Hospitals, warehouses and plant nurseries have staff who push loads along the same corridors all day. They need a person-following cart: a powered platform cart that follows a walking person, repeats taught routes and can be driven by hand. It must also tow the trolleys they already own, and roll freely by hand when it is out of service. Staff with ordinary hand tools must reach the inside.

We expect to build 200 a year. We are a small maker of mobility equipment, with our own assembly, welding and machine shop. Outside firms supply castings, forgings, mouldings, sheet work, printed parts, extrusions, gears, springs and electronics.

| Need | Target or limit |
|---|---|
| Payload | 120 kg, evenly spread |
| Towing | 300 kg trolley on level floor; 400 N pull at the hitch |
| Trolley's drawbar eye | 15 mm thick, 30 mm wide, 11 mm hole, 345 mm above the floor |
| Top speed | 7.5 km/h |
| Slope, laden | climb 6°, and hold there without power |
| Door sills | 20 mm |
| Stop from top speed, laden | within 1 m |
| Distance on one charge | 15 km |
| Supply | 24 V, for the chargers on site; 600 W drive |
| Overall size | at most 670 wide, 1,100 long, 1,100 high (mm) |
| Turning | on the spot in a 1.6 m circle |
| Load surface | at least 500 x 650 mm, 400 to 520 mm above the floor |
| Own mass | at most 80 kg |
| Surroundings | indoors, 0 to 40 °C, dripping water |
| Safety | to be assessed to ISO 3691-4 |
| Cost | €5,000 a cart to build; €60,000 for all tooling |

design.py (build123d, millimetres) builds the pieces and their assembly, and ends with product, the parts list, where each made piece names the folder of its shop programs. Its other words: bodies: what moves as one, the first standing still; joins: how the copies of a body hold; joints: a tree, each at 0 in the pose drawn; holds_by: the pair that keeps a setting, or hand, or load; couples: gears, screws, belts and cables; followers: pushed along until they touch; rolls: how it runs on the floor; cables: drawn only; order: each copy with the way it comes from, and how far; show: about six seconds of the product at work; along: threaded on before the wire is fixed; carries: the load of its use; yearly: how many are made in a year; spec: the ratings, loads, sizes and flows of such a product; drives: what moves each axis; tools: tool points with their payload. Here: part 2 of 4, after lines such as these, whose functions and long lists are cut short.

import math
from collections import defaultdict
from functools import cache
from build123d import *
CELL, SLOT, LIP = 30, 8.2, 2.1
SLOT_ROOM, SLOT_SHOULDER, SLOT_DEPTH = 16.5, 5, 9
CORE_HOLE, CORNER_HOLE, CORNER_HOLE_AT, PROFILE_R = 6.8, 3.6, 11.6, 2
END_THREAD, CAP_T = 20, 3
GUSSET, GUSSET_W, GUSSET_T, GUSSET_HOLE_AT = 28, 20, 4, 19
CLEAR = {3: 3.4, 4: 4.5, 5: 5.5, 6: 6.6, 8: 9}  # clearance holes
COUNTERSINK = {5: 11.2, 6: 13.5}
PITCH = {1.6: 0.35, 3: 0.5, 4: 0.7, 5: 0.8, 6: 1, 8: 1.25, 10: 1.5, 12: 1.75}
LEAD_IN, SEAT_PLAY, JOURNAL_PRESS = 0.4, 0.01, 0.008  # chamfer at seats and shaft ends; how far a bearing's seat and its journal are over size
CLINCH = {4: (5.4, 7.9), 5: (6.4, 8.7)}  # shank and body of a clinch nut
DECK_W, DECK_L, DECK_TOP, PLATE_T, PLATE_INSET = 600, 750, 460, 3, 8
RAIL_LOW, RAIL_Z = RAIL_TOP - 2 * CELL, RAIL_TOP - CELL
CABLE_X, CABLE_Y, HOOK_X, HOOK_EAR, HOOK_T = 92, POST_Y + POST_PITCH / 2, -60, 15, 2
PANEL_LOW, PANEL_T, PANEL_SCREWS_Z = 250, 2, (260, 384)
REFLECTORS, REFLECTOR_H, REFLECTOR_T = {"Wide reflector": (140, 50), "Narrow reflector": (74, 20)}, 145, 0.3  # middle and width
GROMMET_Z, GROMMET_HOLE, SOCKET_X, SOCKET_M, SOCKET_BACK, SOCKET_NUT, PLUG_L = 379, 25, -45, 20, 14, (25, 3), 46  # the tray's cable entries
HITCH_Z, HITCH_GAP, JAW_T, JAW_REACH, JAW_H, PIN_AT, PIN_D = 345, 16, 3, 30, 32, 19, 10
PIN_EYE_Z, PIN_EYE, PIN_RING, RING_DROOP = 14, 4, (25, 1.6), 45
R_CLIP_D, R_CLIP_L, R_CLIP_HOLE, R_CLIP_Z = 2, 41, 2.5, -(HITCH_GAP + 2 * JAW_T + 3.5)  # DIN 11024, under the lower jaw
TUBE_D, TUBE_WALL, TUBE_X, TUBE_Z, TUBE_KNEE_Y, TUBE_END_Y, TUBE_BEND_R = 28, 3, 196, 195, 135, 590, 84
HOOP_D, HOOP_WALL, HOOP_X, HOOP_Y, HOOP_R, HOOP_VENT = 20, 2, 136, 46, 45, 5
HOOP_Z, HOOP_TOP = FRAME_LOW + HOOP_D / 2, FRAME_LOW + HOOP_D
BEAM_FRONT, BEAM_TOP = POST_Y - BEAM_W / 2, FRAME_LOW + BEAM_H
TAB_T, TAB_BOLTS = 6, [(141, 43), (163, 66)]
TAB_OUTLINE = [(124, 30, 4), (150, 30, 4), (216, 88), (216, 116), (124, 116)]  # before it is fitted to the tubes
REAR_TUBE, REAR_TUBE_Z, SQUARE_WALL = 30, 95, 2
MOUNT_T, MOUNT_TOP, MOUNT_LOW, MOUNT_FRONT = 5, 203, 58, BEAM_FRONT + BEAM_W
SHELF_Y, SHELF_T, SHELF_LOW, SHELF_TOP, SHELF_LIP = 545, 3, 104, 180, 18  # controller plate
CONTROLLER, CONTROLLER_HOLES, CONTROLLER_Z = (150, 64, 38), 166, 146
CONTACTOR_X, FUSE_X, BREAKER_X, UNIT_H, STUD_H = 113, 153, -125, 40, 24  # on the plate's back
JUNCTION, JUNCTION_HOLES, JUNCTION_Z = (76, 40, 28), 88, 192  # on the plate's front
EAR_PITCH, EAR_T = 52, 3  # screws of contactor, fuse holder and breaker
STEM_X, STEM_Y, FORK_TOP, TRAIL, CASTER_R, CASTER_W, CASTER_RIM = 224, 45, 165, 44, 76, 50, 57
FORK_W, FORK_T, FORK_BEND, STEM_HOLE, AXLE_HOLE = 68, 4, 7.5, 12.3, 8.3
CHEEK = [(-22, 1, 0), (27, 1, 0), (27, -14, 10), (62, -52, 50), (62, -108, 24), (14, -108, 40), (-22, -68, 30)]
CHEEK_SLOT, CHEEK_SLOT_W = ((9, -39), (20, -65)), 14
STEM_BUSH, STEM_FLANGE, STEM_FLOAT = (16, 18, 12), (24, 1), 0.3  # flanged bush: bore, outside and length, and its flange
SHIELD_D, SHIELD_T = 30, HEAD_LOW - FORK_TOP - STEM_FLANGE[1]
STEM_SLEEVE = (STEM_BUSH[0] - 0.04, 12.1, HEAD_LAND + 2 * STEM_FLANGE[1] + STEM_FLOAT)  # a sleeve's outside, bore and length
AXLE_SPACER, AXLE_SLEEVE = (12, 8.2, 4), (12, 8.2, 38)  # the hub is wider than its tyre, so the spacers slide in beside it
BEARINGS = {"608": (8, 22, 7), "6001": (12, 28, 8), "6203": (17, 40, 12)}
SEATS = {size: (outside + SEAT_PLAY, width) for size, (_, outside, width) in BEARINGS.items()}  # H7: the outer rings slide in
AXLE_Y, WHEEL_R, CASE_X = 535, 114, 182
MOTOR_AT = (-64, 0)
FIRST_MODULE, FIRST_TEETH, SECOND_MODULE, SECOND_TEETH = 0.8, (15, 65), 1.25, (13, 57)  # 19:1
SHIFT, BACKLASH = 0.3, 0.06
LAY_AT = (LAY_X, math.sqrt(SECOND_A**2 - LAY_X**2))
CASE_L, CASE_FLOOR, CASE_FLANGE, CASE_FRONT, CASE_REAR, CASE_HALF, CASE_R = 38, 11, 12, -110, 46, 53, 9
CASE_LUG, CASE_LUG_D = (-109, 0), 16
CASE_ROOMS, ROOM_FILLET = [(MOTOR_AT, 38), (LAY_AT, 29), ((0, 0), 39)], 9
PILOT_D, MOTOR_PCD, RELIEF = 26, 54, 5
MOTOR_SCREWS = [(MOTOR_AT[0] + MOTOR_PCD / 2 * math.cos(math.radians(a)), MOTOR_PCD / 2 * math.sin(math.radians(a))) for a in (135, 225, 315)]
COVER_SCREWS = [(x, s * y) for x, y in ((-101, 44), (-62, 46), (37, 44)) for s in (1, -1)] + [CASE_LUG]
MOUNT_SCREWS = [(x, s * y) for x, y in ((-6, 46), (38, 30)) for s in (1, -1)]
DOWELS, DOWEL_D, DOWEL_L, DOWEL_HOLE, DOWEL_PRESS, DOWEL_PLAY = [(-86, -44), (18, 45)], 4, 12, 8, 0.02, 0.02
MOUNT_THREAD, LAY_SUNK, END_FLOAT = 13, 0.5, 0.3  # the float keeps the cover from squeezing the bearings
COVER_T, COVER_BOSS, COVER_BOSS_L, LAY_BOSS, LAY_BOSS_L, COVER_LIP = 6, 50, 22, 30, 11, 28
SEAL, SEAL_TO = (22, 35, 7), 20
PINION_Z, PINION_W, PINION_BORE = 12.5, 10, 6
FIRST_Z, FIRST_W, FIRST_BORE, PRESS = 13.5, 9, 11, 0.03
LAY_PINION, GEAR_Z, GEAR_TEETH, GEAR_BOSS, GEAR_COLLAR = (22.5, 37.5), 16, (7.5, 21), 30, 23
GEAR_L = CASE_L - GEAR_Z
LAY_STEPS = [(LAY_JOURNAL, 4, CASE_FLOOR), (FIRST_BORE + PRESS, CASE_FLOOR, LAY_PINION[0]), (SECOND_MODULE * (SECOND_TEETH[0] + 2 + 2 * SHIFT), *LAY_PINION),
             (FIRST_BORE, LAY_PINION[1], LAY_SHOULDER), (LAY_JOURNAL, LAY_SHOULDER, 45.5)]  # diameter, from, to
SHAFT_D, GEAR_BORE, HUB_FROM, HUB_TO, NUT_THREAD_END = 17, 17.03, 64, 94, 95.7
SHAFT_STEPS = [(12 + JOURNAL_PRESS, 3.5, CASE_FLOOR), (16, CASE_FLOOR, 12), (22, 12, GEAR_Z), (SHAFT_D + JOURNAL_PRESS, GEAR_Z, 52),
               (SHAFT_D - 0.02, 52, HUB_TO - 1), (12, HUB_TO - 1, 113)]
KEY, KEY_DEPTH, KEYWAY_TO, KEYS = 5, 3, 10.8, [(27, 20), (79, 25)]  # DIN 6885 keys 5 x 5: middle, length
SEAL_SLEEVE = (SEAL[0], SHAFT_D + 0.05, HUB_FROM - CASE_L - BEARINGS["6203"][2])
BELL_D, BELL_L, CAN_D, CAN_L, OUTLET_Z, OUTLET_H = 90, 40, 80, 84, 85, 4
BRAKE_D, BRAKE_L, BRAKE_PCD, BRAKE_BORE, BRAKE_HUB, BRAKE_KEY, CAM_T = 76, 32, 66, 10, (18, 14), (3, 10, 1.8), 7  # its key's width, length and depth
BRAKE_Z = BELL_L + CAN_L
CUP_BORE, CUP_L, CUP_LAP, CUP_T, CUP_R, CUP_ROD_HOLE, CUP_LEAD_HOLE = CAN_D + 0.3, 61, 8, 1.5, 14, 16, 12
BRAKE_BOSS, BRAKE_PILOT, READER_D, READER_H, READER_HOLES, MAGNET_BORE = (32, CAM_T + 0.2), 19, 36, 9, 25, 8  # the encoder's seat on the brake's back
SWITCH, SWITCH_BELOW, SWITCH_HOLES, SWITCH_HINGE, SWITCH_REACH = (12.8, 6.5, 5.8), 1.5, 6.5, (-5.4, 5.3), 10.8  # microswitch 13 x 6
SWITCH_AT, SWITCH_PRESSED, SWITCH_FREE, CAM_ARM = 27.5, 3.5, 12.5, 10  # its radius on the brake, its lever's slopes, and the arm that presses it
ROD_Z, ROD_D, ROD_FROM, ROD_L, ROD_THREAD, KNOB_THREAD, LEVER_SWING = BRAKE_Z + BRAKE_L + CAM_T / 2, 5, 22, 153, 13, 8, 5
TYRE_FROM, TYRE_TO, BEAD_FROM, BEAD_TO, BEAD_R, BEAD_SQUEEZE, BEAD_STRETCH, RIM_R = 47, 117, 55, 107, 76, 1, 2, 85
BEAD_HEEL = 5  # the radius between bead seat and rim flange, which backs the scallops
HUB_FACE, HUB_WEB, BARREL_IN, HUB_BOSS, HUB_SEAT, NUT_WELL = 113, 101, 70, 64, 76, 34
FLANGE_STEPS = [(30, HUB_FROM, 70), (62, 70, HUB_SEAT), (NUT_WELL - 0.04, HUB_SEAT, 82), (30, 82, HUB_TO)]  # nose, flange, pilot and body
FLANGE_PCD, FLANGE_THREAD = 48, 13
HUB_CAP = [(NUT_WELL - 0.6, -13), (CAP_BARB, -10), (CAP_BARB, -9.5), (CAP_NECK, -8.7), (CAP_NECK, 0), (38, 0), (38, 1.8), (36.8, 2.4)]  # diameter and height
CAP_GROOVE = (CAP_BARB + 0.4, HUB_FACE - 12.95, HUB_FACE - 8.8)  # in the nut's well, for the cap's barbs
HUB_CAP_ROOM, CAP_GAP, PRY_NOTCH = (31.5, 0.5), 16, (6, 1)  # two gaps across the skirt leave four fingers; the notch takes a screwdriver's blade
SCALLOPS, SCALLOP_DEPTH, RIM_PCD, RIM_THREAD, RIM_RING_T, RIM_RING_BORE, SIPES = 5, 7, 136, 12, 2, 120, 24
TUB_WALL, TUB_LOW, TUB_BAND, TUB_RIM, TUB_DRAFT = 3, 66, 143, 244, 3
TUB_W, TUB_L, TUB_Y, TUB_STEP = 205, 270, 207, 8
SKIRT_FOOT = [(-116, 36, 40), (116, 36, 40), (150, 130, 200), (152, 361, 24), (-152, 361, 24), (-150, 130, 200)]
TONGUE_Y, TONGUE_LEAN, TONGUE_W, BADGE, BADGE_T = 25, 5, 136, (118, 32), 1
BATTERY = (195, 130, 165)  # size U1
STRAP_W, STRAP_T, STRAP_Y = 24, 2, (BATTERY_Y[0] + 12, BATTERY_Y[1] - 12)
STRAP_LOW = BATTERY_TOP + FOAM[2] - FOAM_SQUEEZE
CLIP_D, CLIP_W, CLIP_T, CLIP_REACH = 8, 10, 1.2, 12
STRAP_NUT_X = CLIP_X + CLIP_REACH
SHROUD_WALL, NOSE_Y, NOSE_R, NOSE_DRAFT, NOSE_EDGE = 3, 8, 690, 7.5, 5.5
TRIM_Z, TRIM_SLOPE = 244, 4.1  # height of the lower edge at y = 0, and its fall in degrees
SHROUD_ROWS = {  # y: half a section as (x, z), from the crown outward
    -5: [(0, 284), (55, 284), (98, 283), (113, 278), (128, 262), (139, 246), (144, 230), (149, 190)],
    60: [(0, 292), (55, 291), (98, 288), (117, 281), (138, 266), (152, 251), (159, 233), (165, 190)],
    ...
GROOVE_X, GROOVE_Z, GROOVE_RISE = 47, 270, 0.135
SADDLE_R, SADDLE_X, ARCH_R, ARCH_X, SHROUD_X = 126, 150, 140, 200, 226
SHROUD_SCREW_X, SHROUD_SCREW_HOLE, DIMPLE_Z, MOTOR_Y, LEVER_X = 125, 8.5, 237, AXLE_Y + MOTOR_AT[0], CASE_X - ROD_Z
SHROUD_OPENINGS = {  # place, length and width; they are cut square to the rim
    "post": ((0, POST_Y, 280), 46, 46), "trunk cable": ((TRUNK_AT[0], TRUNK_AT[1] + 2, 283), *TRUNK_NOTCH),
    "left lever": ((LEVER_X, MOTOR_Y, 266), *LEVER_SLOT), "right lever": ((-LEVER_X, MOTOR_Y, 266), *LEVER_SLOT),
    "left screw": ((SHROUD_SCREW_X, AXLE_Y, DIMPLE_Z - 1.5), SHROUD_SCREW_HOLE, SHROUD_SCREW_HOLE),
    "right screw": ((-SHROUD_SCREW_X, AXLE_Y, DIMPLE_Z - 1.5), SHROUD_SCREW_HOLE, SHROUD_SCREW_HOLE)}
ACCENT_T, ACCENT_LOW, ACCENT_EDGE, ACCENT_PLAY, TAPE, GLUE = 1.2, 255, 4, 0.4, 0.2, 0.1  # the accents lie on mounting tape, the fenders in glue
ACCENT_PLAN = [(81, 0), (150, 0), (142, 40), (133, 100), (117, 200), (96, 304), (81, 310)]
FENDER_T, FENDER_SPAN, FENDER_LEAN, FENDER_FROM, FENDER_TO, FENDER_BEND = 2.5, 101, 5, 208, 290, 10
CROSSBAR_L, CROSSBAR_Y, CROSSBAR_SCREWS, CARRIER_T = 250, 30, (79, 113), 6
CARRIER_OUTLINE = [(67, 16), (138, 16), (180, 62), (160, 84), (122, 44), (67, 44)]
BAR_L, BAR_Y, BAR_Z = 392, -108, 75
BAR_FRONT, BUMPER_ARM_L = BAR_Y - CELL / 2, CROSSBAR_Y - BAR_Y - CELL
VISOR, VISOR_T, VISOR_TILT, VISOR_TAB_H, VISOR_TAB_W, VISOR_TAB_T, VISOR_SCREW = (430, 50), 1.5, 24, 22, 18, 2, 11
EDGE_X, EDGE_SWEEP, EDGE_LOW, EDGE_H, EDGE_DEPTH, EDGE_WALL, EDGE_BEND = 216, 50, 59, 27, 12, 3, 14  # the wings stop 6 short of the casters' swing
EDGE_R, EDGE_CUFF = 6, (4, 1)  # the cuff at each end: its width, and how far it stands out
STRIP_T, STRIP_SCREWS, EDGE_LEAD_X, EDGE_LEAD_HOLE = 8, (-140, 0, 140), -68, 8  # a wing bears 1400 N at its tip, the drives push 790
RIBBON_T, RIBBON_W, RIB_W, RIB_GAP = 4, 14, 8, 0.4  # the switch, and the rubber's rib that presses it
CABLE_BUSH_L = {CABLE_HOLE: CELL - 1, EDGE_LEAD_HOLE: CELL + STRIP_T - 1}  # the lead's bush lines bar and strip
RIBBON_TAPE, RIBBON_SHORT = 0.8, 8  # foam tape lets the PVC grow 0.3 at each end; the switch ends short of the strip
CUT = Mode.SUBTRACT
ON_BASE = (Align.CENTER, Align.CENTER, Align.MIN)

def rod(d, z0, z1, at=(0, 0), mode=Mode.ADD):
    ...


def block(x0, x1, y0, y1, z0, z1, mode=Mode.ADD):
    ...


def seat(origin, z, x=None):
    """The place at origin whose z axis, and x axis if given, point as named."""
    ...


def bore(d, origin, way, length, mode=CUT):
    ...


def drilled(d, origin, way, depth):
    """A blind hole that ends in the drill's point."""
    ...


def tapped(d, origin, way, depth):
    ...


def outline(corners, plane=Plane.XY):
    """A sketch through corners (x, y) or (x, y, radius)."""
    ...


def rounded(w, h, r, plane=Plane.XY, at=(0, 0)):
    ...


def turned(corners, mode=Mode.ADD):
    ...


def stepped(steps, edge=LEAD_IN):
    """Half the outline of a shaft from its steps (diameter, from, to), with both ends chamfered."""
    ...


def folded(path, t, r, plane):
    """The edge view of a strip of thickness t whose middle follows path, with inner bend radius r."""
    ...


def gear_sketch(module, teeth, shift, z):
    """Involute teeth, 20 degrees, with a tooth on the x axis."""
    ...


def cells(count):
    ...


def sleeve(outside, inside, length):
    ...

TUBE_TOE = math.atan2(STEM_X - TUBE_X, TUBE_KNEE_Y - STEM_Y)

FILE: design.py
def make_frame_tab():
    """Fills the gap between hoop and side tube, flush with their undersides; its upper edges touch both."""
    hoop, side = (math.sqrt(TAB_T * (d - TAB_T)) for d in (HOOP_D, TUBE_D))
    inward = Vector(-math.cos(TUBE_TOE), -math.sin(TUBE_TOE))
    with BuildPart() as tab:
        extrude(outline(TAB_OUTLINE), TAB_T, dir=(0, 0, 1))
        extrude(rounded(2 * (HOOP_X + hoop), 2 * (BEAM_FRONT - HOOP_Y + hoop), HOOP_R + hoop, at=(0, BEAM_FRONT)), TAB_T, mode=CUT)
        split(bisect_by=Plane(Vector(STEM_X, STEM_Y) + inward * side, z_dir=inward))
        for at in TAB_BOLTS:
            rod(CLEAR[6], 0, TAB_T, at, CUT)
    return tab.part


def make_motor_mount():
    """Lies along the side tube up to the cross beam, and doubles it where it bends most; it is open below, so that the drive unit lifts straight in."""
    top, low, rear, clear = MOUNT_TOP - WHEEL_R, MOUNT_LOW - WHEEL_R, TUBE_END_Y - AXLE_Y, BELL_D / 2 + 2
    front, edge = MOUNT_FRONT - AXLE_Y, MOTOR_AT[0] + clear
    with BuildPart() as plate:
        extrude(outline([(front, top), (front, clear, 15), (edge, clear, clear - 1), (edge, low, 5), (rear, low, 5), (rear, top, 5)]), MOUNT_T, dir=(0, 0, 1))
        for at in MOUNT_SCREWS:
            rod(CLEAR[6], 0, MOUNT_T, at, CUT)
    return plate.part


SHELF_NUTS = [(s * CONTROLLER_HOLES / 2, CONTROLLER_Z) for s in (1, -1)] + [(x, CONTROLLER_Z + s * EAR_PITCH / 2) for x in (CONTACTOR_X, FUSE_X, BREAKER_X) for s in (1, -1)]
JUNCTION_NUTS = [(s * JUNCTION_HOLES / 2, JUNCTION_Z) for s in (1, -1)]
STAY_TOP = DIMPLE_Z - SHROUD_WALL


def controller_blank():
    """The plate as bent, before its stays are drilled."""
    middle, half = SHELF_Y + SHELF_T / 2, CASE_X - MOUNT_T
    with BuildPart() as plate:
        lip = [(middle, SHELF_TOP), (middle, SHELF_LOW + SHELF_T / 2), (SHELF_Y + SHELF_LIP, SHELF_LOW + SHELF_T / 2)]
        extrude(folded(lip, SHELF_T, SHELF_T, Plane.YZ), half, both=True)
        extrude(rounded(JUNCTION_HOLES + 17, JUNCTION[1], 5, Plane.XZ.offset(-SHELF_Y), (0, JUNCTION_Z)), -SHELF_T)
        for s in (1, -1):
            path = [(middle, SHELF_TOP), (middle, STAY_TOP - SHELF_T / 2), (AXLE_Y - 11, STAY_TOP - SHELF_T / 2)]
            extrude(folded(path, SHELF_T, SHELF_T, Plane.YZ.offset(s * SHROUD_SCREW_X)), 12, both=True)
        for x, z in SHELF_NUTS + JUNCTION_NUTS:
            bore(CLINCH[5][0], (x, SHELF_Y, z), (0, 1, 0), SHELF_T)
    return plate.part


def make_controller_plate():
    """Ties the motor mounts together; two stays rise from it to the shroud. With its lip it rings at twice the motors' top speed."""
    with BuildPart() as plate:
        add(controller_blank())
        for s in (1, -1):
            rod(CLINCH[5][0], STAY_TOP - SHELF_T, STAY_TOP, (s * SHROUD_SCREW_X, AXLE_Y), CUT)
    return plate.part


def fork_channel():
    """The fork before its cheeks are pierced."""
    x, leg = (FORK_W - FORK_T) / 2, -120
    with BuildPart() as channel:
        extrude(folded([(-x, leg), (-x, -FORK_T / 2), (x, -FORK_T / 2), (x, leg)], FORK_T, FORK_BEND, Plane.XZ), 70, both=True)
        extrude(outline(CHEEK, Plane.YZ), FORK_W, both=True, mode=Mode.INTERSECT)
        rod(STEM_HOLE, -FORK_T, 0, mode=CUT)
    return channel.part


def make_fork():
    with BuildPart() as fork:
        add(fork_channel())
        with BuildSketch(Plane.YZ):
            a, b = (Vector(p) for p in CHEEK_SLOT)
            SlotCenterPoint((a + b) / 2, b, CHEEK_SLOT_W)
            with Locations((TRAIL, CASTER_R - FORK_TOP)):
                Circle(AXLE_HOLE / 2)
        extrude(amount=FORK_W, both=True, mode=CUT)
    return fork.part


def make_dust_shield():
    """Lies on the fork, and carries the cart on the lower bush's flange."""
    return sleeve(SHIELD_D, STEM_SLEEVE[1], SHIELD_T)


def make_stem_sleeve():
    return sleeve(*STEM_SLEEVE)


def make_axle_spacer():
    return sleeve(*AXLE_SPACER)


def make_axle_sleeve():
    return sleeve(*AXLE_SLEEVE)


# ---------------------------------------------------------------- bumper

def make_bumper_carrier():
    with BuildPart() as plate:
        extrude(outline([(*p, 4) for p in CARRIER_OUTLINE]), CARRIER_T, dir=(0, 0, 1))
        for at in TAB_BOLTS + [(x, CROSSBAR_Y) for x in CROSSBAR_SCREWS]:
            rod(CLEAR[6], 0, CARRIER_T, at, CUT)
    return plate.part


def make_bumper_plate():
    with BuildPart() as plate:
        extrude(rounded(*VISOR, 4, at=(0, (VISOR[1] - VISOR_TAB_W) / 2)), VISOR_T)
        for s in (1, -1):
            rod(CLEAR[4], 0, VISOR_T, (s * (BAR_L / 2 + VISOR_SCREW), 0), CUT)
    return plate.part


def make_plate_tab():
    """Screwed to the end of the bumper bar at x = 0; it sets the plate's tilt."""
    t, top = VISOR_TAB_T, VISOR_TAB_H - VISOR_TAB_T / 2
    with BuildPart() as tab:
        extrude(folded([(t / 2, -12), (t / 2, top), (VISOR_SCREW + 8, top)], t, t, Plane.XZ), VISOR_TAB_W / 2, both=True)
        bore(CLEAR[8], (0, 0, 0), (1, 0, 0), t)
        rod(CLINCH[4][0], VISOR_TAB_H - t, VISOR_TAB_H, (VISOR_SCREW, 0), CUT)
    return tab.part


def edge_band(start, depth, z, short=0.0):
    """A band in plan, depth thick, that begins so far in front of the edge strip's face; its ends sweep back at 45 degrees."""
    mid, face = start + depth / 2, BAR_FRONT - STRIP_T
    knee, run = (EDGE_X + mid * math.tan(math.pi / 8), face - mid), EDGE_SWEEP + (mid * math.tan(math.pi / 8) - short) * math.sqrt(0.5)
    path = [(-knee[0] - run, knee[1] + run), (-knee[0], knee[1]), knee, (knee[0] + run, knee[1] + run)]
    return folded(path, depth, EDGE_BEND + STRIP_T + start, Plane.XY.offset(z))


def edge_blank():
    """The strip before its screw holes are drilled."""
    with BuildPart() as strip:
        extrude(edge_band(-STRIP_T, STRIP_T, EDGE_LOW), EDGE_H, dir=(0, 0, 1))
        bore(CLEAR[EDGE_LEAD_HOLE], (EDGE_LEAD_X, BAR_FRONT, BAR_Z), (0, -1, 0), STRIP_T)  # clears the bush of the switch's lead
    return strip.part


def make_edge_strip():
    with BuildPart() as strip:
        add(edge_blank())
        with Locations([seat((x, BAR_FRONT - STRIP_T, BAR_Z), (0, -1, 0)) for x in STRIP_SCREWS]):
            CounterSinkHole(CLEAR[6] / 2, COUNTERSINK[6] / 2, STRIP_T, 90)
    return strip.part


def edge_lump(grow):
    low, front = EDGE_LOW - grow, edge_band(EDGE_DEPTH + grow, 1, 0)
    with BuildPart() as lump:
        extrude(edge_band(0, EDGE_DEPTH + grow, low), EDGE_H + 2 * grow, dir=(0, 0, 1))
        fillet([e for e in lump.edges() if e.bounding_box().size.Z < 0.1 and front.distance_to(Vector((e @ 0.5).X, (e @ 0.5).Y)) < 0.01], EDGE_R + grow)
    return lump.part


def edge_body():
    width, proud = EDGE_CUFF
    with BuildPart() as cuffs:
        add(edge_lump(proud))
        extrude(edge_band(-1, 2 * EDGE_DEPTH, 0, width), 2 * BAR_Z, dir=(0, 0, 1), mode=CUT)
    with BuildPart() as body:
        add([edge_lump(0), cuffs.part])
    return body.part


def edge_channel():
    with BuildPart() as room:
        extrude(edge_band(-1, EDGE_DEPTH - EDGE_WALL + 1, EDGE_LOW + EDGE_WALL, EDGE_WALL), EDGE_H - 2 * EDGE_WALL, dir=(0, 0, 1))
        extrude(edge_band(RIBBON_TAPE + RIBBON_T + RIB_GAP, EDGE_DEPTH, EDGE_LOW + (EDGE_H - RIB_W) / 2), RIB_W, dir=(0, 0, 1), mode=CUT)
    return room.part


def make_bumper_edge():
    with BuildPart() as edge:
        add(edge_body())
        add(edge_channel(), mode=CUT)  # covers the ribbon switch
    return edge.part


# ---------------------------------------------------------------- drive unit

def with_lug(plan):
    """An outline of the case with the boss of its front screw, blended in."""
    with BuildSketch() as sketch:
        add(plan)
        with Locations(CASE_LUG):
            Circle(CASE_LUG_D / 2)
        fillet([v for v in sketch.vertices() if abs(math.dist((v.X, v.Y), CASE_LUG) - CASE_LUG_D / 2) < 0.01 and abs(v.Y) > 1], ROOM_FILLET)
    return sketch.sketch


def case_flange(z):
    return Pos(0, 0, z) * with_lug(rounded(CASE_REAR - CASE_FRONT, 2 * CASE_HALF, CASE_R, at=((CASE_REAR + CASE_FRONT) / 2, 0)))


def case_waist():
    """Round like the motor in front, square at the axle."""
    r, knee = BELL_D / 2, (-52, CASE_HALF)
    reach = Vector(knee) - Vector(MOTOR_AT)
    turn = math.atan2(reach.Y, reach.X) + math.acos(r / reach.length)
    touch = (MOTOR_AT[0] + r * math.cos(turn), r * math.sin(turn))
    with BuildSketch() as waist:
        add(outline([touch, (touch[0], -touch[1]), (knee[0], -knee[1], 20), (CASE_REAR, -CASE_HALF, CASE_R), (CASE_REAR, CASE_HALF, CASE_R), (*knee, 20)]))
        with Locations(MOTOR_AT):
            Circle(r)
    return waist.sketch


def case_room(z):
    with BuildSketch(Plane.XY.offset(z)) as room:
        for at, r in CASE_ROOMS:
            with Locations(at):
                Circle(r)
        on_two = lambda v: sum(abs(math.dist((v.X, v.Y), at) - r) < 0.01 for at, r in CASE_ROOMS) > 1
        fillet([v for v in room.vertices() if on_two(v)], ROOM_FILLET)
    return room.sketch


def bearing_seat(size, at, mouth, way, sunk=0.0):
    """A blind seat with a lead-in, and a relief under the inner ring."""
    d, width = SEATS[size]
    bore(d, (*at, mouth), (0, 0, way), width + sunk)
    bore(d - RELIEF, (*at, mouth), (0, 0, way), width + sunk + 1)
    lead_in(d, at, mouth, way)


def lead_in(d, at, mouth, way):
    with Locations(seat((*at, mouth), (0, 0, way))):
        Cone(d / 2 + LEAD_IN, d / 2, LEAD_IN, align=ON_BASE, mode=CUT)


def make_gear_case():
    """Its outline and mounting holes are alike above and below, so that it serves both sides of the cart."""
    with BuildPart() as case:
        extrude(with_lug(case_waist()), CASE_L - CASE_FLANGE, dir=(0, 0, 1))
        extrude(case_flange(CASE_L - CASE_FLANGE), CASE_FLANGE, dir=(0, 0, 1))
        extrude(case_room(CASE_FLOOR), CASE_L, dir=(0, 0, 1), mode=CUT)
        rod(PILOT_D, 0, CASE_FLOOR, MOTOR_AT, CUT)
        lead_in(PILOT_D, MOTOR_AT, 0, 1)
        bearing_seat("608", LAY_AT, CASE_FLOOR, -1)
        bearing_seat("6001", (0, 0), CASE_FLOOR, -1, END_FLOAT)
        for at in MOTOR_SCREWS:
            rod(CLEAR[5], 0, CASE_FLOOR, at, CUT)
        for at in COVER_SCREWS:
            tapped(5, (*at, CASE_L), (0, 0, -1), CASE_FLANGE)
        for at in MOUNT_SCREWS:
            tapped(6, (*at, 0), (0, 0, 1), MOUNT_THREAD)
        for at in DOWELS:
            drilled(DOWEL_D - DOWEL_PRESS, (*at, CASE_L), (0, 0, -1), DOWEL_HOLE)
    return case.part


def make_gear_cover():
    main_d, main_w = SEATS["6203"]
    with BuildPart() as cover:
        extrude(case_flange(0), COVER_T, dir=(0, 0, 1))
        extrude(cover_bosses(), LAY_BOSS_L, dir=(0, 0, 1))
        rod(COVER_BOSS, 0, COVER_BOSS_L)
        rod(main_d, 0, main_w, mode=CUT)
        rod(SEAL[1], 0, SEAL_TO, mode=CUT)
        rod(COVER_LIP, 0, COVER_BOSS_L, mode=CUT)
        lead_in(main_d, (0, 0), 0, 1)
        lead_in(SEAL[1], (0, 0), main_w, 1)
        bearing_seat("608", LAY_AT, 0, 1, LAY_SUNK)
        with Locations([(*at, COVER_T) for at in COVER_SCREWS]):
            CounterSinkHole(CLEAR[5] / 2, COUNTERSINK[5] / 2, counter_sink_angle=90)
        for at in DOWELS:
            rod(DOWEL_D + DOWEL_PLAY, 0, COVER_T, at, CUT)
    return cover.part


def cover_bosses():
    """The two bearing bosses, run together into one rib."""
    with BuildSketch() as bosses:
        SlotCenterPoint(Vector(LAY_AT) / 2, LAY_AT, LAY_BOSS)
        Circle(COVER_BOSS / 2)
        fillet([v for v in bosses.vertices() if abs(math.hypot(v.X, v.Y) - COVER_BOSS / 2) < 0.01 and v.X < 0], ROOM_FILLET)
    return bosses.sketch


def make_motor_pinion():
    with BuildPart() as pinion:
        extrude(gear_sketch(FIRST_MODULE, FIRST_TEETH[0], SHIFT, 0), PINION_W, dir=(0, 0, 1))
        rod(PINION_BORE, 0, PINION_W, mode=CUT)
        lead_in(PINION_BORE, (0, 0), 0, 1)
    return pinion.part


def make_first_wheel():
    with BuildPart() as wheel:
        extrude(gear_sketch(FIRST_MODULE, FIRST_TEETH[1], -SHIFT, 0), FIRST_W, dir=(0, 0, 1))
        rod(FIRST_BORE, 0, FIRST_W, mode=CUT)
        lead_in(FIRST_BORE, (0, 0), FIRST_W, -1)
    return wheel.part


def make_lay_shaft():
    with BuildPart() as shaft:
        turned(stepped([(min(d, FIRST_BORE + PRESS), a, b) for d, a, b in LAY_STEPS]))
        extrude(gear_sketch(SECOND_MODULE, SECOND_TEETH[0], SHIFT, LAY_PINION[0]), LAY_PINION[1] - LAY_PINION[0], dir=(0, 0, 1))
    return shaft.part


def keyed_bore(d, z0, z1):
    rod(d, z0, z1, mode=CUT)
    block(0, KEYWAY_TO, -KEY / 2, KEY / 2, z0, z1, CUT)
    lead_in(d, (0, 0), z0, 1)


def make_output_gear():
    with BuildPart() as gear:
        extrude(gear_sketch(SECOND_MODULE, SECOND_TEETH[1], -SHIFT, GEAR_TEETH[0]), GEAR_TEETH[1] - GEAR_TEETH[0], dir=(0, 0, 1))
        rod(GEAR_BOSS, 0, GEAR_TEETH[0])
        rod(GEAR_COLLAR, GEAR_TEETH[1], GEAR_L)
        keyed_bore(GEAR_BORE, 0, GEAR_L)
    return gear.part


def key_sketch(z, length):
    with BuildSketch(Plane.YZ.offset(SHAFT_D / 2 - KEY_DEPTH)) as key:
        with Locations((0, z)):
            SlotOverall(length, KEY, rotation=90)
    return key.sketch


def make_output_shaft():
    with BuildPart() as shaft:
        turned(stepped(SHAFT_STEPS, 1))
        for z, length in KEYS:
            extrude(key_sketch(z, length), KEY, mode=CUT)
    return shaft.part


def make_seal_sleeve():
    return sleeve(*SEAL_SLEEVE)


def polar(r, count, start=0.0):
    return [(r * math.cos(math.radians(start + 360 * k / count)), r * math.sin(math.radians(start + 360 * k / count))) for k in range(count)]


RIM_SCREWS, FLANGE_SCREWS, BRAKE_SCREWS = polar(RIM_PCD / 2, SCALLOPS), polar(FLANGE_PCD / 2, SCALLOPS), polar(BRAKE_PCD / 2, 3, 15)


def hub_hollow():
    """The cast room inside the barrel, between the boss and five ribs that carry the rim's screws."""
    with BuildPart() as room:
        turned([(HUB_BOSS / 2 - 2, BEAD_FROM - 5), (BARREL_IN + 1, BEAD_FROM - 5), (BARREL_IN - 1, HUB_WEB, 4), (HUB_BOSS / 2, HUB_WEB, 4)])
        with BuildSketch(Plane.XY.offset(BEAD_FROM - 5)):
            with PolarLocations(RIM_PCD / 2 + 5, SCALLOPS):
                SlotCenterToCenter(10, 11)
        extrude(amount=HUB_WEB - BEAD_FROM + 6, taper=-1.7, mode=CUT)
    return room.part


def hub_scallops():
    """Five pockets that deepen toward the rim."""
    with BuildPart() as pocket:
        extrude(outline([(37, -10, 11), (58, -20, 40), (72, -23, 4), (78, 0, 70), (72, 23, 4), (58, 20, 40), (37, 10, 11)], Plane.XY.offset(HUB_FACE + 2)), SCALLOP_DEPTH + 3, dir=(0, 0, -1), taper=8)
        split(bisect_by=Plane((74, 0, HUB_FACE - SCALLOP_DEPTH), z_dir=(0.12, 0, 1)))
        fillet(pocket.faces().sort_by(Axis.Z)[0].edges(), 2)
    return [pocket.part.rotate(Axis.Z, 360 * (k + 0.5) / SCALLOPS) for k in range(SCALLOPS)]


def make_wheel_hub():
    with BuildPart() as hub:
        turned([(0, HUB_SEAT), (BARREL_IN - 20, HUB_SEAT), (BARREL_IN - 20, BEAD_FROM), (BEAD_R - 1, BEAD_FROM), (BEAD_R, BEAD_FROM + 1), (BEAD_R, BEAD_TO, BEAD_HEEL),
                (RIM_R, BEAD_TO), (RIM_R, HUB_FACE - 1.5), (RIM_R - 1.5, HUB_FACE), (0, HUB_FACE)])
        add([hub_hollow(), *hub_scallops()], mode=CUT)
        rod(NUT_WELL, HUB_SEAT, HUB_FACE, mode=CUT)
        rod(*CAP_GROOVE, mode=CUT)
        lead_in(NUT_WELL, (0, 0), HUB_SEAT, 1)
        lead_in(NUT_WELL, (0, 0), HUB_FACE, -1)
        for at in RIM_SCREWS:
            tapped(5, (*at, BEAD_FROM), (0, 0, 1), RIM_THREAD)
        for at in FLANGE_SCREWS:
            tapped(6, (*at, HUB_SEAT), (0, 0, 1), FLANGE_THREAD)
    return hub.part


def flange_outline():
    """Half the outline of the hub flange, with a lead-in on its pilot."""
    points, (pilot, _, end) = stepped(FLANGE_STEPS), FLANGE_STEPS[2]
    k = points.index((pilot / 2, end))
    return [*points[:k], (pilot / 2, end - LEAD_IN), (pilot / 2 - LEAD_IN, end), *points[k + 1:]]


def make_hub_flange():
    """Steel: it takes the key and the nut's clamp, and five screws pass the torque on to the cast wheel."""
    with BuildPart() as flange:
        turned(flange_outline())
        keyed_bore(SHAFT_D, HUB_FROM, HUB_TO)
        for at in FLANGE_SCREWS:
            rod(CLEAR[6], *FLANGE_STEPS[1][1:], at, CUT)
    return flange.part


def make_rim_ring():
    with BuildPart() as ring:  # clamps the tyre's inner bead
        rod(2 * RIM_R, 0, RIM_RING_T)
        rod(RIM_RING_BORE, 0, RIM_RING_T, mode=CUT)
        for at in RIM_SCREWS:
            rod(CLEAR[5], 0, RIM_RING_T, at, CUT)
    return ring.part


def make_hub_cap():
    (room, floor), low, rim, (notch, depth) = HUB_CAP_ROOM, HUB_CAP[0][1], HUB_CAP[-2][0], PRY_NOTCH
    with BuildPart() as cap:
        turned([(0, floor), (room / 2, floor), (room / 2, low), *[(d / 2, z) for d, z in HUB_CAP], (0, HUB_CAP[-1][1])])
        with PolarLocations(0, 2, angular_range=180):
            Box(rim, CAP_GAP, -low, align=(Align.CENTER, Align.CENTER, Align.MAX), mode=CUT)
        with BuildSketch():
            with Locations((rim / 2 + notch / 2, 0)):
                SlotCenterToCenter(2 * notch, notch)
        extrude(amount=depth, mode=CUT)
    return cap.part


CUP_Z = BRAKE_Z - CUP_LAP


def make_brake_cover():
    """A cup with its rim at z = 0; the release rod leaves at +y and the leads at -y."""
    r = CUP_BORE / 2
    with BuildPart() as cup:
        turned([(0, CUP_L), (r + CUP_T, CUP_L, CUP_R), (r + CUP_T, 0), (r, 0), (r, CUP_L - CUP_T, CUP_R - CUP_T), (0, CUP_L - CUP_T)])
        bore(CUP_ROD_HOLE, (0, 0, ROD_Z - CUP_Z), (0, 1, 0), CAN_D)
        bore(CUP_LEAD_HOLE, (0, 0, ROD_Z - CUP_Z), (0, -1, 0), CAN_D)
        bore(CLEAR[3], (-CAN_D, 0, CUP_LAP / 2), (1, 0, 0), 2 * CAN_D)
    return cup.part


def make_release_rod():
    with BuildPart() as bar:
        rod(ROD_D, 0, ROD_L)
    return bar.part

def make_release_knob():
    """A paddle that stands toward the cart's middle, at +x; the rod ends at z = 0. A jam nut sets it; both unscrew, so that the shroud lifts off."""
    with BuildPart() as knob:
        extrude(rounded(18, 12, 3, Plane.XY.offset(-KNOB_THREAD), (3, 0)), 13)
        fillet(knob.edges().group_by(Axis.Z)[-1], 2)
        rod(ROD_D + 1, -KNOB_THREAD, 2, mode=CUT)  # for a brass insert
    return knob.part


# ---------------------------------------------------------------- battery tub, shroud and trim

def drafted(sketch, height, draft, edge):
    """A lump that widens upward from sketch, with its lower edge rounded."""
    with BuildPart() as lump:
        extrude(sketch, height, dir=(0, 0, 1), taper=-draft)
        fillet(lump.edges().group_by(Axis.Z)[0], edge)
    return lump.part


def tub_body(inset):
    """The tub's outside, or its inside with the wall as inset."""
    top, grow = TUB_RIM + 4 + inset, (TUB_BAND - TUB_LOW) * math.tan(math.radians(TUB_DRAFT)) + TUB_STEP
    level = lambda z: Plane.XY.offset(z + inset)
    with BuildSketch(level(HOOP_TOP)) as skirt:
        add(outline(SKIRT_FOOT))
        if inset:
            offset(amount=-0.9 * inset)
    lean = math.tan(math.radians(TONGUE_LEAN))
    with BuildPart() as tongue:
        loft([rounded(TONGUE_W + 0.9 * h - 2.2 * inset, 60 + 2 * h * lean - 2 * inset, 6 - inset, Plane.XY.offset(HOOP_TOP + h), (0, TONGUE_Y + 30)) for h in (inset, top - HOOP_TOP)])
        fillet(tongue.edges().group_by(Axis.Z)[0], 4 - inset)
    with BuildPart() as tub:
        add(drafted(rounded(TUB_W - 2 * inset, TUB_L - 2 * inset, 13 - inset, level(TUB_LOW), (0, TUB_Y)), TUB_BAND - TUB_LOW + 10, TUB_DRAFT, 6 - inset))
        add(drafted(rounded(TUB_W + 2 * (grow - inset), TUB_L + 2 * (grow - inset), 13 + grow - inset, level(TUB_BAND), (0, TUB_Y)), HOOP_TOP - TUB_BAND + 10, TUB_DRAFT, 5 - inset))
        add(drafted(skirt.sketch, top - HOOP_TOP - inset, 8, 7 - inset))
        add(tongue.part)
    return tub.part


def make_battery_tub():
    with BuildPart() as tub:
        add(tub_body(0))
        add(tub_body(TUB_WALL), mode=CUT)
        split(bisect_by=Plane.XY.offset(TUB_RIM), keep=Keep.BOTTOM)
        for s in (1, -1):
            for y in STRAP_Y:
                rod(CLEAR[5], HOOP_TOP, HOOP_TOP + TUB_WALL, (s * HOOP_X, y), CUT)
    return tub.part


def make_badge():
    with BuildPart() as badge:
        extrude(rounded(*BADGE, 4), BADGE_T)
    return badge.part


def make_battery_strap():
    t, x, foot = STRAP_T, BATTERY[0] / 2 + 3.5, HOOP_TOP + TUB_WALL - STRAP_LOW + STRAP_T / 2
    with BuildPart() as strap:
        extrude(folded([(-HOOP_X - 8, foot), (-x, foot), (-x, t / 2), (x, t / 2), (x, foot), (HOOP_X + 8, foot)], t, t, Plane.XZ), STRAP_W / 2, both=True)
        for s in (1, -1):
            rod(CLEAR[5], foot - t, foot + t, (s * HOOP_X, 0), CUT)
            rod(CLINCH[4][0], 0, t, (s * STRAP_NUT_X, 0), CUT)
    return strap.part


@cache
def shroud_loft(inset):
    """The bonnet through its sections, moved inward square to the surface by inset."""
    net = [[Vector(s * x, y, z) for s, half in ((-1, row[:0:-1]), (1, row)) for x, z in half] for y, row in SHROUD_ROWS.items()]
    count = list(range(len(net[0])))
    along = [Edge.make_spline(list(line), parameters=list(SHROUD_ROWS)) for line in zip(*net)]
    wires = []
    for row in net:
        across = Edge.make_spline(row, parameters=count)
        normals = [across.tangent_at(p).cross(line.tangent_at(p)).normalized() for line, p in zip(along, row)]
        points = [p - Vector(n.X, 0, n.Z) * (inset / (n.X**2 + n.Z**2)) for p, n in zip(row, normals)]
        wires.append(Wire([Edge.make_spline(points, parameters=count), Edge.make_line(points[-1], points[0])]))
    return Solid.make_loft(wires)


@cache
def bonnet(inset, edge=NOSE_EDGE, ahead=0.0):
    """The loft with its flat, slightly bowed nose."""
    lean, low = math.tan(math.radians(NOSE_DRAFT)), 140
    r = NOSE_R - inset + (TRIM_Z - low) * lean
    with BuildPart() as body:
        add(shroud_loft(inset))
        with Locations((0, NOSE_Y + NOSE_R - ahead, low)):
            Cone(r, r - 170 * lean, 170, align=ON_BASE, mode=Mode.INTERSECT)
        nose = body.faces().filter_by(GeomType.CONE)[0]
        fillet([e for e in nose.edges() if e.bounding_box().max.Z > TRIM_Z], edge - inset)
    return body.part


def shroud_body(inset):
    """The shroud's outside, or its inside with the wall as inset."""
    arch = [(SADDLE_X + 0.14 * inset, SADDLE_R - inset, 60 + inset), (ARCH_X - 6 + 0.14 * inset, ARCH_R - inset, 30 - inset), (SHROUD_X + 4 + inset, ARCH_R - inset, 0), (SHROUD_X + 4 + inset, 0, 0)]
    with BuildPart() as body:
        add(bonnet(inset))
        for s in (1, -1):
            groove = Plane((s * GROOVE_X, 0, GROOVE_Z - 1.25 * inset), x_dir=(1, 0, 0), z_dir=(0, -1, -GROOVE_RISE))
            extrude(outline([(0, 0, 4 + inset), (34, 25), (-34, 25)], groove), 300, dir=-groove.z_dir, mode=CUT)
        axle = Plane((0, AXLE_Y, WHEEL_R), x_dir=(1, 0, 0), z_dir=(0, -1, 0))
        revolve(outline(arch + [(-x, r, f) for x, r, f in arch[::-1]], axle).rotate(Axis(axle.origin, (1, 0, 0)), -80), Axis(axle.origin, (1, 0, 0)), 160)
        with Locations([(s * SHROUD_SCREW_X, AXLE_Y, DIMPLE_Z - inset) for s in (1, -1)]):  # seats for its two screws
            Cone(7 + 0.3 * inset, 21 + 0.3 * inset + 1.75 * inset, 8 + inset, align=ON_BASE, mode=CUT)
    return body.part


TRIM_PLANE = Plane((0, 0, TRIM_Z), z_dir=(0, math.sin(math.radians(TRIM_SLOPE)), math.cos(math.radians(TRIM_SLOPE))))


def opening(length, width):
    with BuildSketch() as sketch:
        if length > width:
            SlotOverall(length, width, rotation=90)
        else:
            Circle(width / 2)
    return sketch.sketch


def make_shroud():
    with BuildPart() as shroud:
        add(shroud_body(0))
        add(shroud_body(SHROUD_WALL), mode=CUT)
        split(bisect_by=TRIM_PLANE)
        block(-SHROUD_X, SHROUD_X, 0, DECK_L, 0, RAIL_LOW, Mode.INTERSECT)
        for at, length, width in SHROUD_OPENINGS.values():
            extrude(opening(length, width).moved(seat(at, TRIM_PLANE.z_dir, (1, 0, 0))), 20, both=True, mode=CUT)
    return shroud.part


@cache
def make_left_accent():
    """A thin trim panel that caps the bonnet's shoulder; it has play at the nose and its edge, so that it seats on top."""
    with BuildPart() as zone:
        extrude(outline(ACCENT_PLAN, Plane.XY.offset(ACCENT_LOW)), 60, dir=(0, 0, 1))
    with BuildPart() as accent:
        add(bonnet(-TAPE - ACCENT_T, ACCENT_EDGE, ACCENT_PLAY))
        add(zone.part, mode=Mode.INTERSECT)
        add(bonnet(-TAPE, ACCENT_EDGE, ACCENT_PLAY), mode=CUT)
    return accent.part


def make_right_accent():
    with BuildPart() as accent:
        add(make_left_accent())
        mirror(about=Plane.YZ, mode=Mode.REPLACE)
    return accent.part


FENDER_R = ARCH_R + GLUE + FENDER_T / 2
FENDER_PATH = [(FENDER_FROM, FENDER_R), (SHROUD_X + 4, FENDER_R), (252, FENDER_R + 5), (FENDER_TO - 7, FENDER_R - 3), (FENDER_TO - 1, 123)]


def make_fender():
    """About the axle, which is x; alike fore and aft, so that it serves both sides."""
    with BuildPart() as fender:
        revolve(folded(FENDER_PATH, FENDER_T, FENDER_BEND, Plane.XZ).rotate(Axis.X, -FENDER_SPAN / 2), Axis.X, FENDER_SPAN)
        split(bisect_by=Plane((FENDER_FROM - 1, 0, FENDER_R), z_dir=(1, 0, 0.36)))
    return fender.part


# ---------------------------------------------------------------- bought parts, modelled simply

def hexagon(flats, z0, z1, mode=Mode.ADD):
    with BuildSketch(Plane.XY.offset(z0)) as sketch:
        RegularPolygon(flats / 2, 6, major_radius=False)
    extrude(sketch.sketch, z1 - z0, mode=mode)


def make_screw(kind, d, length):
    """ISO 4762 cap, ISO 7380 button or ISO 10642 countersunk screw."""
    with BuildPart() as screw:
        rod(d, -length, 0)
        if kind == "Cap":
            head, key = {1.6: (3, 1.5), 3: (5.5, 2.5), 4: (7, 3), 5: (8.5, 4), 6: (10, 5), 8: (13, 6)}[d]
            turned([(0, 0), (head / 2, 0), (head / 2, 0.9 * d), (head / 2 - 0.1 * d, d), (0, d)])
            hexagon(key, 0.45 * d, d, CUT)
        elif kind == "Button":
            head, key = {3: (5.7, 2), 4: (7.6, 2.5), 5: (9.5, 3), 6: (10.5, 4), 8: (14, 5)}[d]
            turned([(0, 0), (head / 2, 0), (head / 2, 0.1 * d), (0.38 * head, 0.38 * d), (0.62 * key, 0.55 * d), (0, 0.55 * d)])
            hexagon(key, 0.2 * d, d, CUT)
        else:
            turned([(0, 0), (1.12 * d, 0), (d / 2, -0.62 * d), (0, -0.62 * d)])
            hexagon(0.6 * d, -0.4 * d, 0, CUT)
    return screw.part


LOCK_NUTS = {5: (8, 4.7, 6.2), 6: (10, 5.2, 7), 8: (13, 6.8, 9.2), 10: (16, 8.4, 11.4), 12: (18, 10.8, 14.4)}
THIN_NUTS = {5: (8, 2.5), 8: (13, 4)}
WASHERS = {6: (6.4, 12, 1.6), 8: (8.4, 16, 1.6), 10: (10.5, 20, 2), 12: (13, 24, 2.5)}


def make_lock_nut(d):
    flats, height, top = LOCK_NUTS[d]
    with BuildPart() as nut:
        hexagon(flats, 0, height)
        rod(0.93 * flats, height, top)
        rod(d, 0, top, mode=CUT)
    return nut.part


def make_ring(inside, outside, width):
    with BuildPart() as ring:
        rod(outside, 0, width)
        rod(inside, 0, width, mode=CUT)
    return ring.part


def make_bearing_ring(size, inner):
    d, outside, width = BEARINGS[size]
    race = d + 0.32 * (outside - d)
    return make_ring(d, race, width) if inner else make_ring(race + 0.6, outside, width)


def make_slot_nut():
    """For profile 30, slot 8; the slot runs along x and its lips bear on z = 0. The sprung ball, drawn pressed on the slot's floor, keeps it where it is pushed."""
    with BuildPart() as nut:
        extrude(outline([(-6.2, 0), (-6.2, -2.4), (-4, -4.8), (4, -4.8), (6.2, -2.4), (6.2, 0)], Plane.YZ), 8, both=True)
        block(-8, 8, -3.9, 3.9, 0, 1)
        with Locations((5.5, 0, LIP - SLOT_DEPTH + 2.2)):
            Sphere(2.2)
        rod(6, -5, 2, mode=CUT)
    return nut.part


def make_gusset():
    with BuildPart() as gusset:
        extrude(outline([(0, 0), (GUSSET, 0), (GUSSET, GUSSET_T), (GUSSET_T, GUSSET), (0, GUSSET)]), GUSSET_W / 2, both=True)
        block(GUSSET_T, GUSSET, GUSSET_T, GUSSET, 2.5 - GUSSET_W / 2, GUSSET_W / 2 - 2.5, CUT)
        for plane in (Plane.XZ, Plane.YZ):
            with BuildSketch(plane):
                with Locations(((CELL / 2 + GUSSET_HOLE_AT) / 2, 0)):
                    SlotCenterToCenter(GUSSET_HOLE_AT - CELL / 2, 6.4)
            extrude(amount=GUSSET_T, both=True, mode=CUT)
    return gusset.part


def make_end_cap(count):
    with BuildPart() as cap:
        extrude(rounded(count * CELL, CELL, PROFILE_R), CAP_T)
        for x in cells(count):
            rod(CORE_HOLE + 0.08, -6, 0, (x, 0))
    return cap.part


def make_clinch_nut(d):
    with BuildPart() as nut:
        rod(CLINCH[d][0], -0.9, 0)
        rod(CLINCH[d][1], 0, 2)
        rod(d, -1, 2, mode=CUT)
    return nut.part


def make_insert():
    with BuildPart() as insert:
        rod(ROD_D + 1, -KNOB_THREAD, 0)
        rod(ROD_D, -KNOB_THREAD, 0, mode=CUT)
    return insert.part


def make_gland():
    with BuildPart() as gland:
        rod(16, -8, 0)
        hexagon(19, 0, 3.5)
        turned([(0, 3.5), (7.6, 3.5), (7.6, 5.5), (10.6, 5.5), (10.6, 25, 5), (0, 25)])
        rod(7, -8, 25, mode=CUT)
    return gland.part


def make_flat_nut(d, flats, height):
    with BuildPart() as nut:
        hexagon(flats, 0, height)
        rod(d, 0, height, mode=CUT)
    return nut.part


GROMMETS = {GROMMET_HOLE: (19, 31, PANEL_T), CUP_LEAD_HOLE: (8, 16, CUP_T)}  # hole: bore, flange and panel


def make_grommet(hole):
    """The panel lies below z = 0."""
    inner, flange, t = GROMMETS[hole]
    with BuildPart() as grommet:
        rod(flange, 0, 2)
        rod(flange, -t - 2, -t)
        fillet(grommet.edges().filter_by(GeomType.CIRCLE), 0.8)
        rod(hole, -t, 0)
        rod(inner, -t - 2, 2, mode=CUT)
        fillet([e for e in grommet.edges().filter_by(GeomType.CIRCLE) if abs(e.radius - inner / 2) < 0.01], 0.4)
    return grommet.part


def make_cable_clip():
    """The cable runs along y, and the screw stands at +x."""
    middle = (0, -CLIP_W / 2, CLIP_D / 2 + CLIP_T)
    with BuildPart() as clip:
        block(0, CLIP_REACH + 5, -CLIP_W / 2, CLIP_W / 2, 0, 2 * CLIP_T)
        bore(CLIP_D + 2 * CLIP_T, middle, (0, 1, 0), CLIP_W, Mode.ADD)
        bore(CLIP_D, middle, (0, 1, 0), CLIP_W)
        rod(4.4, 0, 2 * CLIP_T, (CLIP_REACH, 0), CUT)
    return clip.part


def make_cable_hook():
    """Hangs under z = 0 by a screw at +x; the trunk runs along y, and lifts out toward -x."""
    with BuildPart() as hook:
        extrude(folded([(HOOK_EAR + 7, -HOOK_T / 2), (6, -HOOK_T / 2), (6, -19), (-6, -19), (-6, -11)], HOOK_T, 1, Plane.XZ), 7, both=True)
        rod(CLEAR[6], -HOOK_T, 0, (HOOK_EAR, 0), CUT)
    return hook.part


def make_trunk_socket():
    """The panel lies below z = 0."""
    with BuildPart() as socket:
        rod(SOCKET_NUT[0], 0, 2)
        rod(SOCKET_M, -8, 12)
        rod(SOCKET_M - 3, -PANEL_T - SOCKET_BACK, -8)
    return socket.part


def make_trunk_plug():
    with BuildPart() as plug:
        turned([(SOCKET_M / 2, 3), (13, 3, 1), (13, 19, 1), (10, 19), (10, PLUG_L - 10), (6, PLUG_L), (0, PLUG_L), (0, 12), (SOCKET_M / 2, 12)])
    return plug.part


def make_stem_bush():
    """Its flange lies on z = 0, and its body below."""
    (inside, outside, length), (flange, t) = STEM_BUSH, STEM_FLANGE
    with BuildPart() as bush:
        turned([(inside / 2, t - length), (outside / 2 - 0.2, t - length), (outside / 2, t - length + 0.6), (outside / 2, 0), (flange / 2, 0), (flange / 2, t), (inside / 2, t, 0.9 * t)])
    return bush.part


def make_r_clip():
    """On a pin along z; the straight leg lies on the x axis."""
    grip, loop, bend, y = (PIN_D + R_CLIP_D) / 2, 2.4 * R_CLIP_D, 2 * R_CLIP_D, 3.2 * R_CLIP_D
    x = math.sqrt((grip + bend) ** 2 - y**2)  # the bends before and behind the pin have their centres at (-x, y) and (x, y)
    back = -x - math.sqrt((bend + loop) ** 2 - (y - loop) ** 2)
    f, g, tip = loop / (loop + bend), grip / (grip + bend), R_CLIP_L + back - loop - R_CLIP_D / 2
    with BuildPart() as clip:
        with BuildLine() as wire:
            Line((tip, 0), (back, 0))
            arc = TangentArc((back, 0), (back + f * (-x - back), loop + f * (y - loop)), tangent=(-1, 0))
            for end in ((-g * x, g * y), (g * x, g * y), (x + 0.77 * bend, y - 0.64 * bend)):
                arc = TangentArc(arc @ 1, end, tangent=arc % 1)
        with BuildSketch(Plane((tip, 0, 0), z_dir=(-1, 0, 0))):
            Circle(R_CLIP_D / 2)
        sweep(path=wire.line)
    return clip.part


def make_pin_ring():
    with BuildPart() as ring:
        Torus((PIN_RING[0] - PIN_RING[1]) / 2, PIN_RING[1] / 2)
    return ring.part


def make_reflector(width):
    with BuildPart() as tape:
        Box(width, REFLECTOR_H, REFLECTOR_T, align=ON_BASE)
    return tape.part


def make_cable_bush(hole):
    with BuildPart() as bush:
        rod(hole + 0.08, -CABLE_BUSH_L[hole], 0)
        rod(hole + 4, 0, 1.5)
        rod(hole - 2, -CABLE_BUSH_L[hole], 2, mode=CUT)
    return bush.part


def plug_skirt(w, h, r, depth):
    """A hollow skirt below z = 0, whose ribs grip a tube that is w x h inside, with corners r."""
    def section(inset, z):
        with BuildSketch(Plane.XY.offset(z)) as sketch:
            if 2 * r == w:
                Circle(r - inset)
            else:
                RectangleRounded(w - 2 * inset, h - 2 * inset, max(r - inset, 0.5))
        return sketch.sketch
    with BuildPart() as skirt:
        extrude(section(1.2, -depth), depth)
        for k in (1, 2, 3):
            extrude(section(-0.04, -depth * k / 3.5), 0.9)
        extrude(section(2.8, -depth), depth, mode=CUT)
    return skirt.part


def make_round_plug(outside, inside, dome, depth):
    with BuildPart() as plug:
        turned([(0, dome), (outside / 4, 0.85 * dome, outside / 2), (outside / 2, 2, 1), (outside / 2, 0), (inside / 2 - 2.8, 0), (outside / 4, 0.85 * dome - 2), (0, dome - 1.6)])
        add(plug_skirt(inside, inside, inside / 2, depth))
    return plug.part


def make_box_plug(w, h, depth):
    with BuildPart() as plug:
        extrude(rounded(w, h, 2 * SQUARE_WALL), 4)
        fillet(plug.edges().group_by(Axis.Z)[-1], 1.6)
        add(plug_skirt(w - 2 * SQUARE_WALL, h - 2 * SQUARE_WALL, 0.5 * SQUARE_WALL, depth))
    return plug.part


STEM_D, STEM_L, STEM_M, STEM_THREAD, STEM_NECK, STEM_HEAD = 12, 50, 10, 16, (7.91, 3), (18, 8)


def make_stem_bolt():
    """ISO 7379 shoulder screw 12 x 50, M10; the shoulder ends on z = 0."""
    with BuildPart() as bolt:
        rod(STEM_HEAD[0], STEM_L, STEM_L + STEM_HEAD[1])
        chamfer(bolt.edges().group_by(Axis.Z)[-1], 0.04 * STEM_HEAD[0])
        hexagon(6, STEM_L + STEM_HEAD[1] - 4.9, STEM_L + STEM_HEAD[1], CUT)
        rod(0.94 * STEM_D, STEM_L - 2, STEM_L)
        rod(STEM_D, 0, STEM_L - 2)
        chamfer(bolt.edges().group_by(Axis.Z)[0], 0.03 * STEM_D)
        rod(STEM_NECK[0], -STEM_NECK[1], 0)
        rod(STEM_M, -STEM_THREAD, -STEM_NECK[1])
        chamfer(bolt.edges().group_by(Axis.Z)[0], 0.6 * PITCH[STEM_M])
    return bolt.part


KNOB_D, KNOB_H, KNOB_DEPTH = 32, 29, 14.5  # DIN 319


def make_ball_knob():
    with BuildPart() as knob:
        with Locations((0, 0, KNOB_H - KNOB_D / 2)):
            Sphere(KNOB_D / 2)
        split(bisect_by=Plane.XY)
        rod(8, 0, KNOB_DEPTH + 1, mode=CUT)
    return knob.part


def make_key(size, length):
    with BuildPart() as key:
        with BuildSketch():
            SlotOverall(length, size)
        extrude(amount=size)
        chamfer(key.edges().group_by(Axis.Z)[0] + key.edges().group_by(Axis.Z)[-1], 0.06 * size)
    return key.part


def make_dowel():
    with BuildPart() as pin:
        turned(stepped([(DOWEL_D, 0, DOWEL_L)]))
    return pin.part


def make_shaft_seal():
    r, outer, w = SEAL[0] / 2, SEAL[1] / 2, SEAL[2]
    with BuildPart() as seal:
        turned([(outer - 0.5, 0), (outer, 0.7), (outer, w - 0.7), (outer - 0.5, w), (outer - 1.7, w), (outer - 1.7, 2), (r + 2.1, 2), (r + 2.4, w - 0.4), (r + 1.6, w - 0.4), (r, 5), (r + 1.4, 2), (r + 1.5, 0)])
    return seal.part


def make_drive_tyre():
    """Foam-filled tyre 9 x 2.75 for a 6 inch split rim; its beads are drawn free: the hub stretches them, and the ring clamps them."""
    middle, half = (TYRE_FROM + TYRE_TO) / 2, (TYRE_TO - TYRE_FROM) / 2
    free_r, inner, outer = BEAD_R - BEAD_STRETCH, BEAD_FROM - BEAD_SQUEEZE, BEAD_TO + BEAD_SQUEEZE
    beads = [(RIM_R + 0.3, inner), (free_r, inner), (free_r, outer, BEAD_HEEL), (RIM_R + 0.3, outer)]
    side = [(RIM_R + 0.3, HUB_FACE - middle, 0), (96, half + 1, 14), (110, half - 9, 16), (WHEEL_R, 9, 0),
            (WHEEL_R, 7.5, 0), (WHEEL_R - 2, 7.5, 0), (WHEEL_R - 2, 5.5, 0), (WHEEL_R, 5.5, 0)]
    with BuildPart() as sipe:
        for path in ([(-10, 12), (0, 16), (-1, 23), (6, 33)], [(-0.2, 18), (6, 15)], [(8, 19), (19, 19)]):  # stem, branch, and the dash to the next
            extrude(folded(path, 1.8, 0, Plane.YZ.offset(96)), 24, dir=(1, 0, 0))
        extrude(outline([(90, 0), (WHEEL_R - 1, 0), (105.5, 25), (92, 39), (90, 39)], Plane.XZ), 20, both=True, mode=CUT)
    with BuildPart() as tyre:
        turned([(r, middle + z, f) for r, z, f in side] + [(r, middle - z, f) for r, z, f in side[::-1]] + beads)
        rows = ((sipe.part, 0.6), (sipe.part.mirror(Plane.XY), 0.45))
        add([one.rotate(Axis.Z, 360 * (k + lag) / SIPES).translate((0, 0, middle)) for one, lag in rows for k in range(SIPES)], mode=CUT)
    return tyre.part


def make_caster_tyre():
    half = CASTER_W / 2
    r = CASTER_R
    side = [(CASTER_RIM, half - 2, 0), (r - 10, half + 0.5, 10), (r - 2, half - 7, 9), (r - 0.6, 9, 0), (r - 1.8, 8.5, 0), (r - 0.4, 7.5, 0), (r, 1, 0), (r - 1.2, 0.4, 0)]
    with BuildPart() as tyre:
        turned(side + [(x, -z, f) for x, z, f in side[::-1]])
    return tyre.part


def make_caster_hub():
    seat_d, width = BEARINGS["608"][1] - 0.08, BEARINGS["608"][2]
    half, land = CASTER_W / 2 - 2, AXLE_SLEEVE[2] / 2
    side = [(8.5, land), (seat_d / 2, land), (seat_d / 2, land + width), (15, land + width), (16, 3), (41, 3), (44, half), (CASTER_RIM, half)]
    with BuildPart() as hub:
        turned(side + [(r, -z) for r, z in side[::-1]])
        with PolarLocations(29, 6), GridLocations(1, 8, 1, 2):
            Box(29, 2.5, 2 * half - 10)
    return hub.part


def make_motor_bell():
    """In the motor's frame z runs from the gear case toward the cart's middle, and y up."""
    r = BELL_D / 2
    with BuildPart() as bell:
        turned([(6, -6), (PILOT_D / 2 - 0.5, -6), (PILOT_D / 2 - 0.02, -5), (PILOT_D / 2 - 0.02, 0), (r - 4, 0), (r - 4, 8), (r - 1, 12), (r - 1, BELL_L - 9), (r, BELL_L - 8),
                (r, BELL_L - 5), (r - 1, BELL_L - 4.5), (r - 1, BELL_L, 2), (r - 9, BELL_L), (r - 9, 14), (6, 14)])
        for at in polar(MOTOR_PCD / 2, 4, 45):
            rod(5, 0, 11, at, CUT)
    return bell.part


def make_motor_can():
    """Steel tube with its magnets, and the brush end with a steel face for the brake."""
    r, hole = CAN_D / 2, BRAKE_BORE / 2 + 0.1
    with BuildPart() as can:
        turned([(r - 3, BELL_L), (r, BELL_L), (r, BRAKE_Z), (hole, BRAKE_Z), (hole, CUP_Z - 2), (r - 3, CUP_Z - 2), (r - 3, BELL_L + 52),
                (r - 10, BELL_L + 52), (r - 10, BELL_L + 2), (r - 3, BELL_L + 2)])
        for s in (1, -1):
            bore(14, (0, s * 12.5, BRUSH_Z), (0, s, 0), r - 9, Mode.ADD)  # brush holders with their caps
            bore(3, (s * r, 0, CUP_Z + CUP_LAP / 2), (-s, 0, 0), 7)
        extrude(rounded(9, 15, 4, Plane.XZ.offset(1 - r), (0, OUTLET_Z)), -OUTLET_H - 1)  # grommet of the two leads, one from each brush holder
        for at in BRAKE_SCREWS:
            rod(4, BRAKE_Z - 9, BRAKE_Z, at, CUT)
    return can.part


BRUSH_Z, MAGNET_Z, HUB_END = CUP_Z - 13, ROD_Z + CAM_T / 2 + 1, BRAKE_Z + BRAKE_HUB[1]
BRAKE_KEY_AT = seat((BRAKE_BORE / 2 - BRAKE_KEY[2], 0, (BRAKE_Z + HUB_END) / 2), (1, 0, 0), (0, 0, 1))


def make_armature():
    with BuildPart() as armature:
        turned(stepped([(PINION_BORE + 0.02, -PINION_Z - PINION_W, -PINION_Z), (10, -PINION_Z, 0), (11.8, 0, 24), (50, 24, BELL_L + 2), (59, BELL_L + 2, BELL_L + 52), (46, BELL_L + 52, CUP_Z - 21),
                        (24, CUP_Z - 21, CUP_Z - 5), (BRAKE_BORE - 0.02, CUP_Z - 5, HUB_END), (MAGNET_BORE - 0.04, HUB_END, MAGNET_Z + 3)]))
        with BuildSketch(Plane(BRAKE_KEY_AT)):
            SlotOverall(BRAKE_KEY[1], BRAKE_KEY[0])
        extrude(amount=BRAKE_KEY[0], mode=CUT)
    return armature.part


BRAKE_BACK = BRAKE_Z + BRAKE_L
READER_SCREWS = [(s * READER_HOLES / 2, 0) for s in (1, -1)]


def switch_seat(s):
    """Where the release switch lies on the brake's back, left (1) or right (-1): the cam's arm holds it shut while the brake is in."""
    pressed = SWITCH_HINGE[1] + SWITCH_REACH * math.sin(math.radians(SWITCH_PRESSED)) + 0.15
    return Rot(0, 0, s * LEVER_SWING) * seat((-s * (CAM_ARM / 2 + pressed), SWITCH_AT, SWITCH[2] / 2), (0, 0, -s), (0, 1, 0))


SWITCH_SCREWS = {s: [tuple((switch_seat(s) * Pos(x * SWITCH_HOLES / 2, 0, 0)).position)[:2] for x in (1, -1)] for s in (1, -1)}
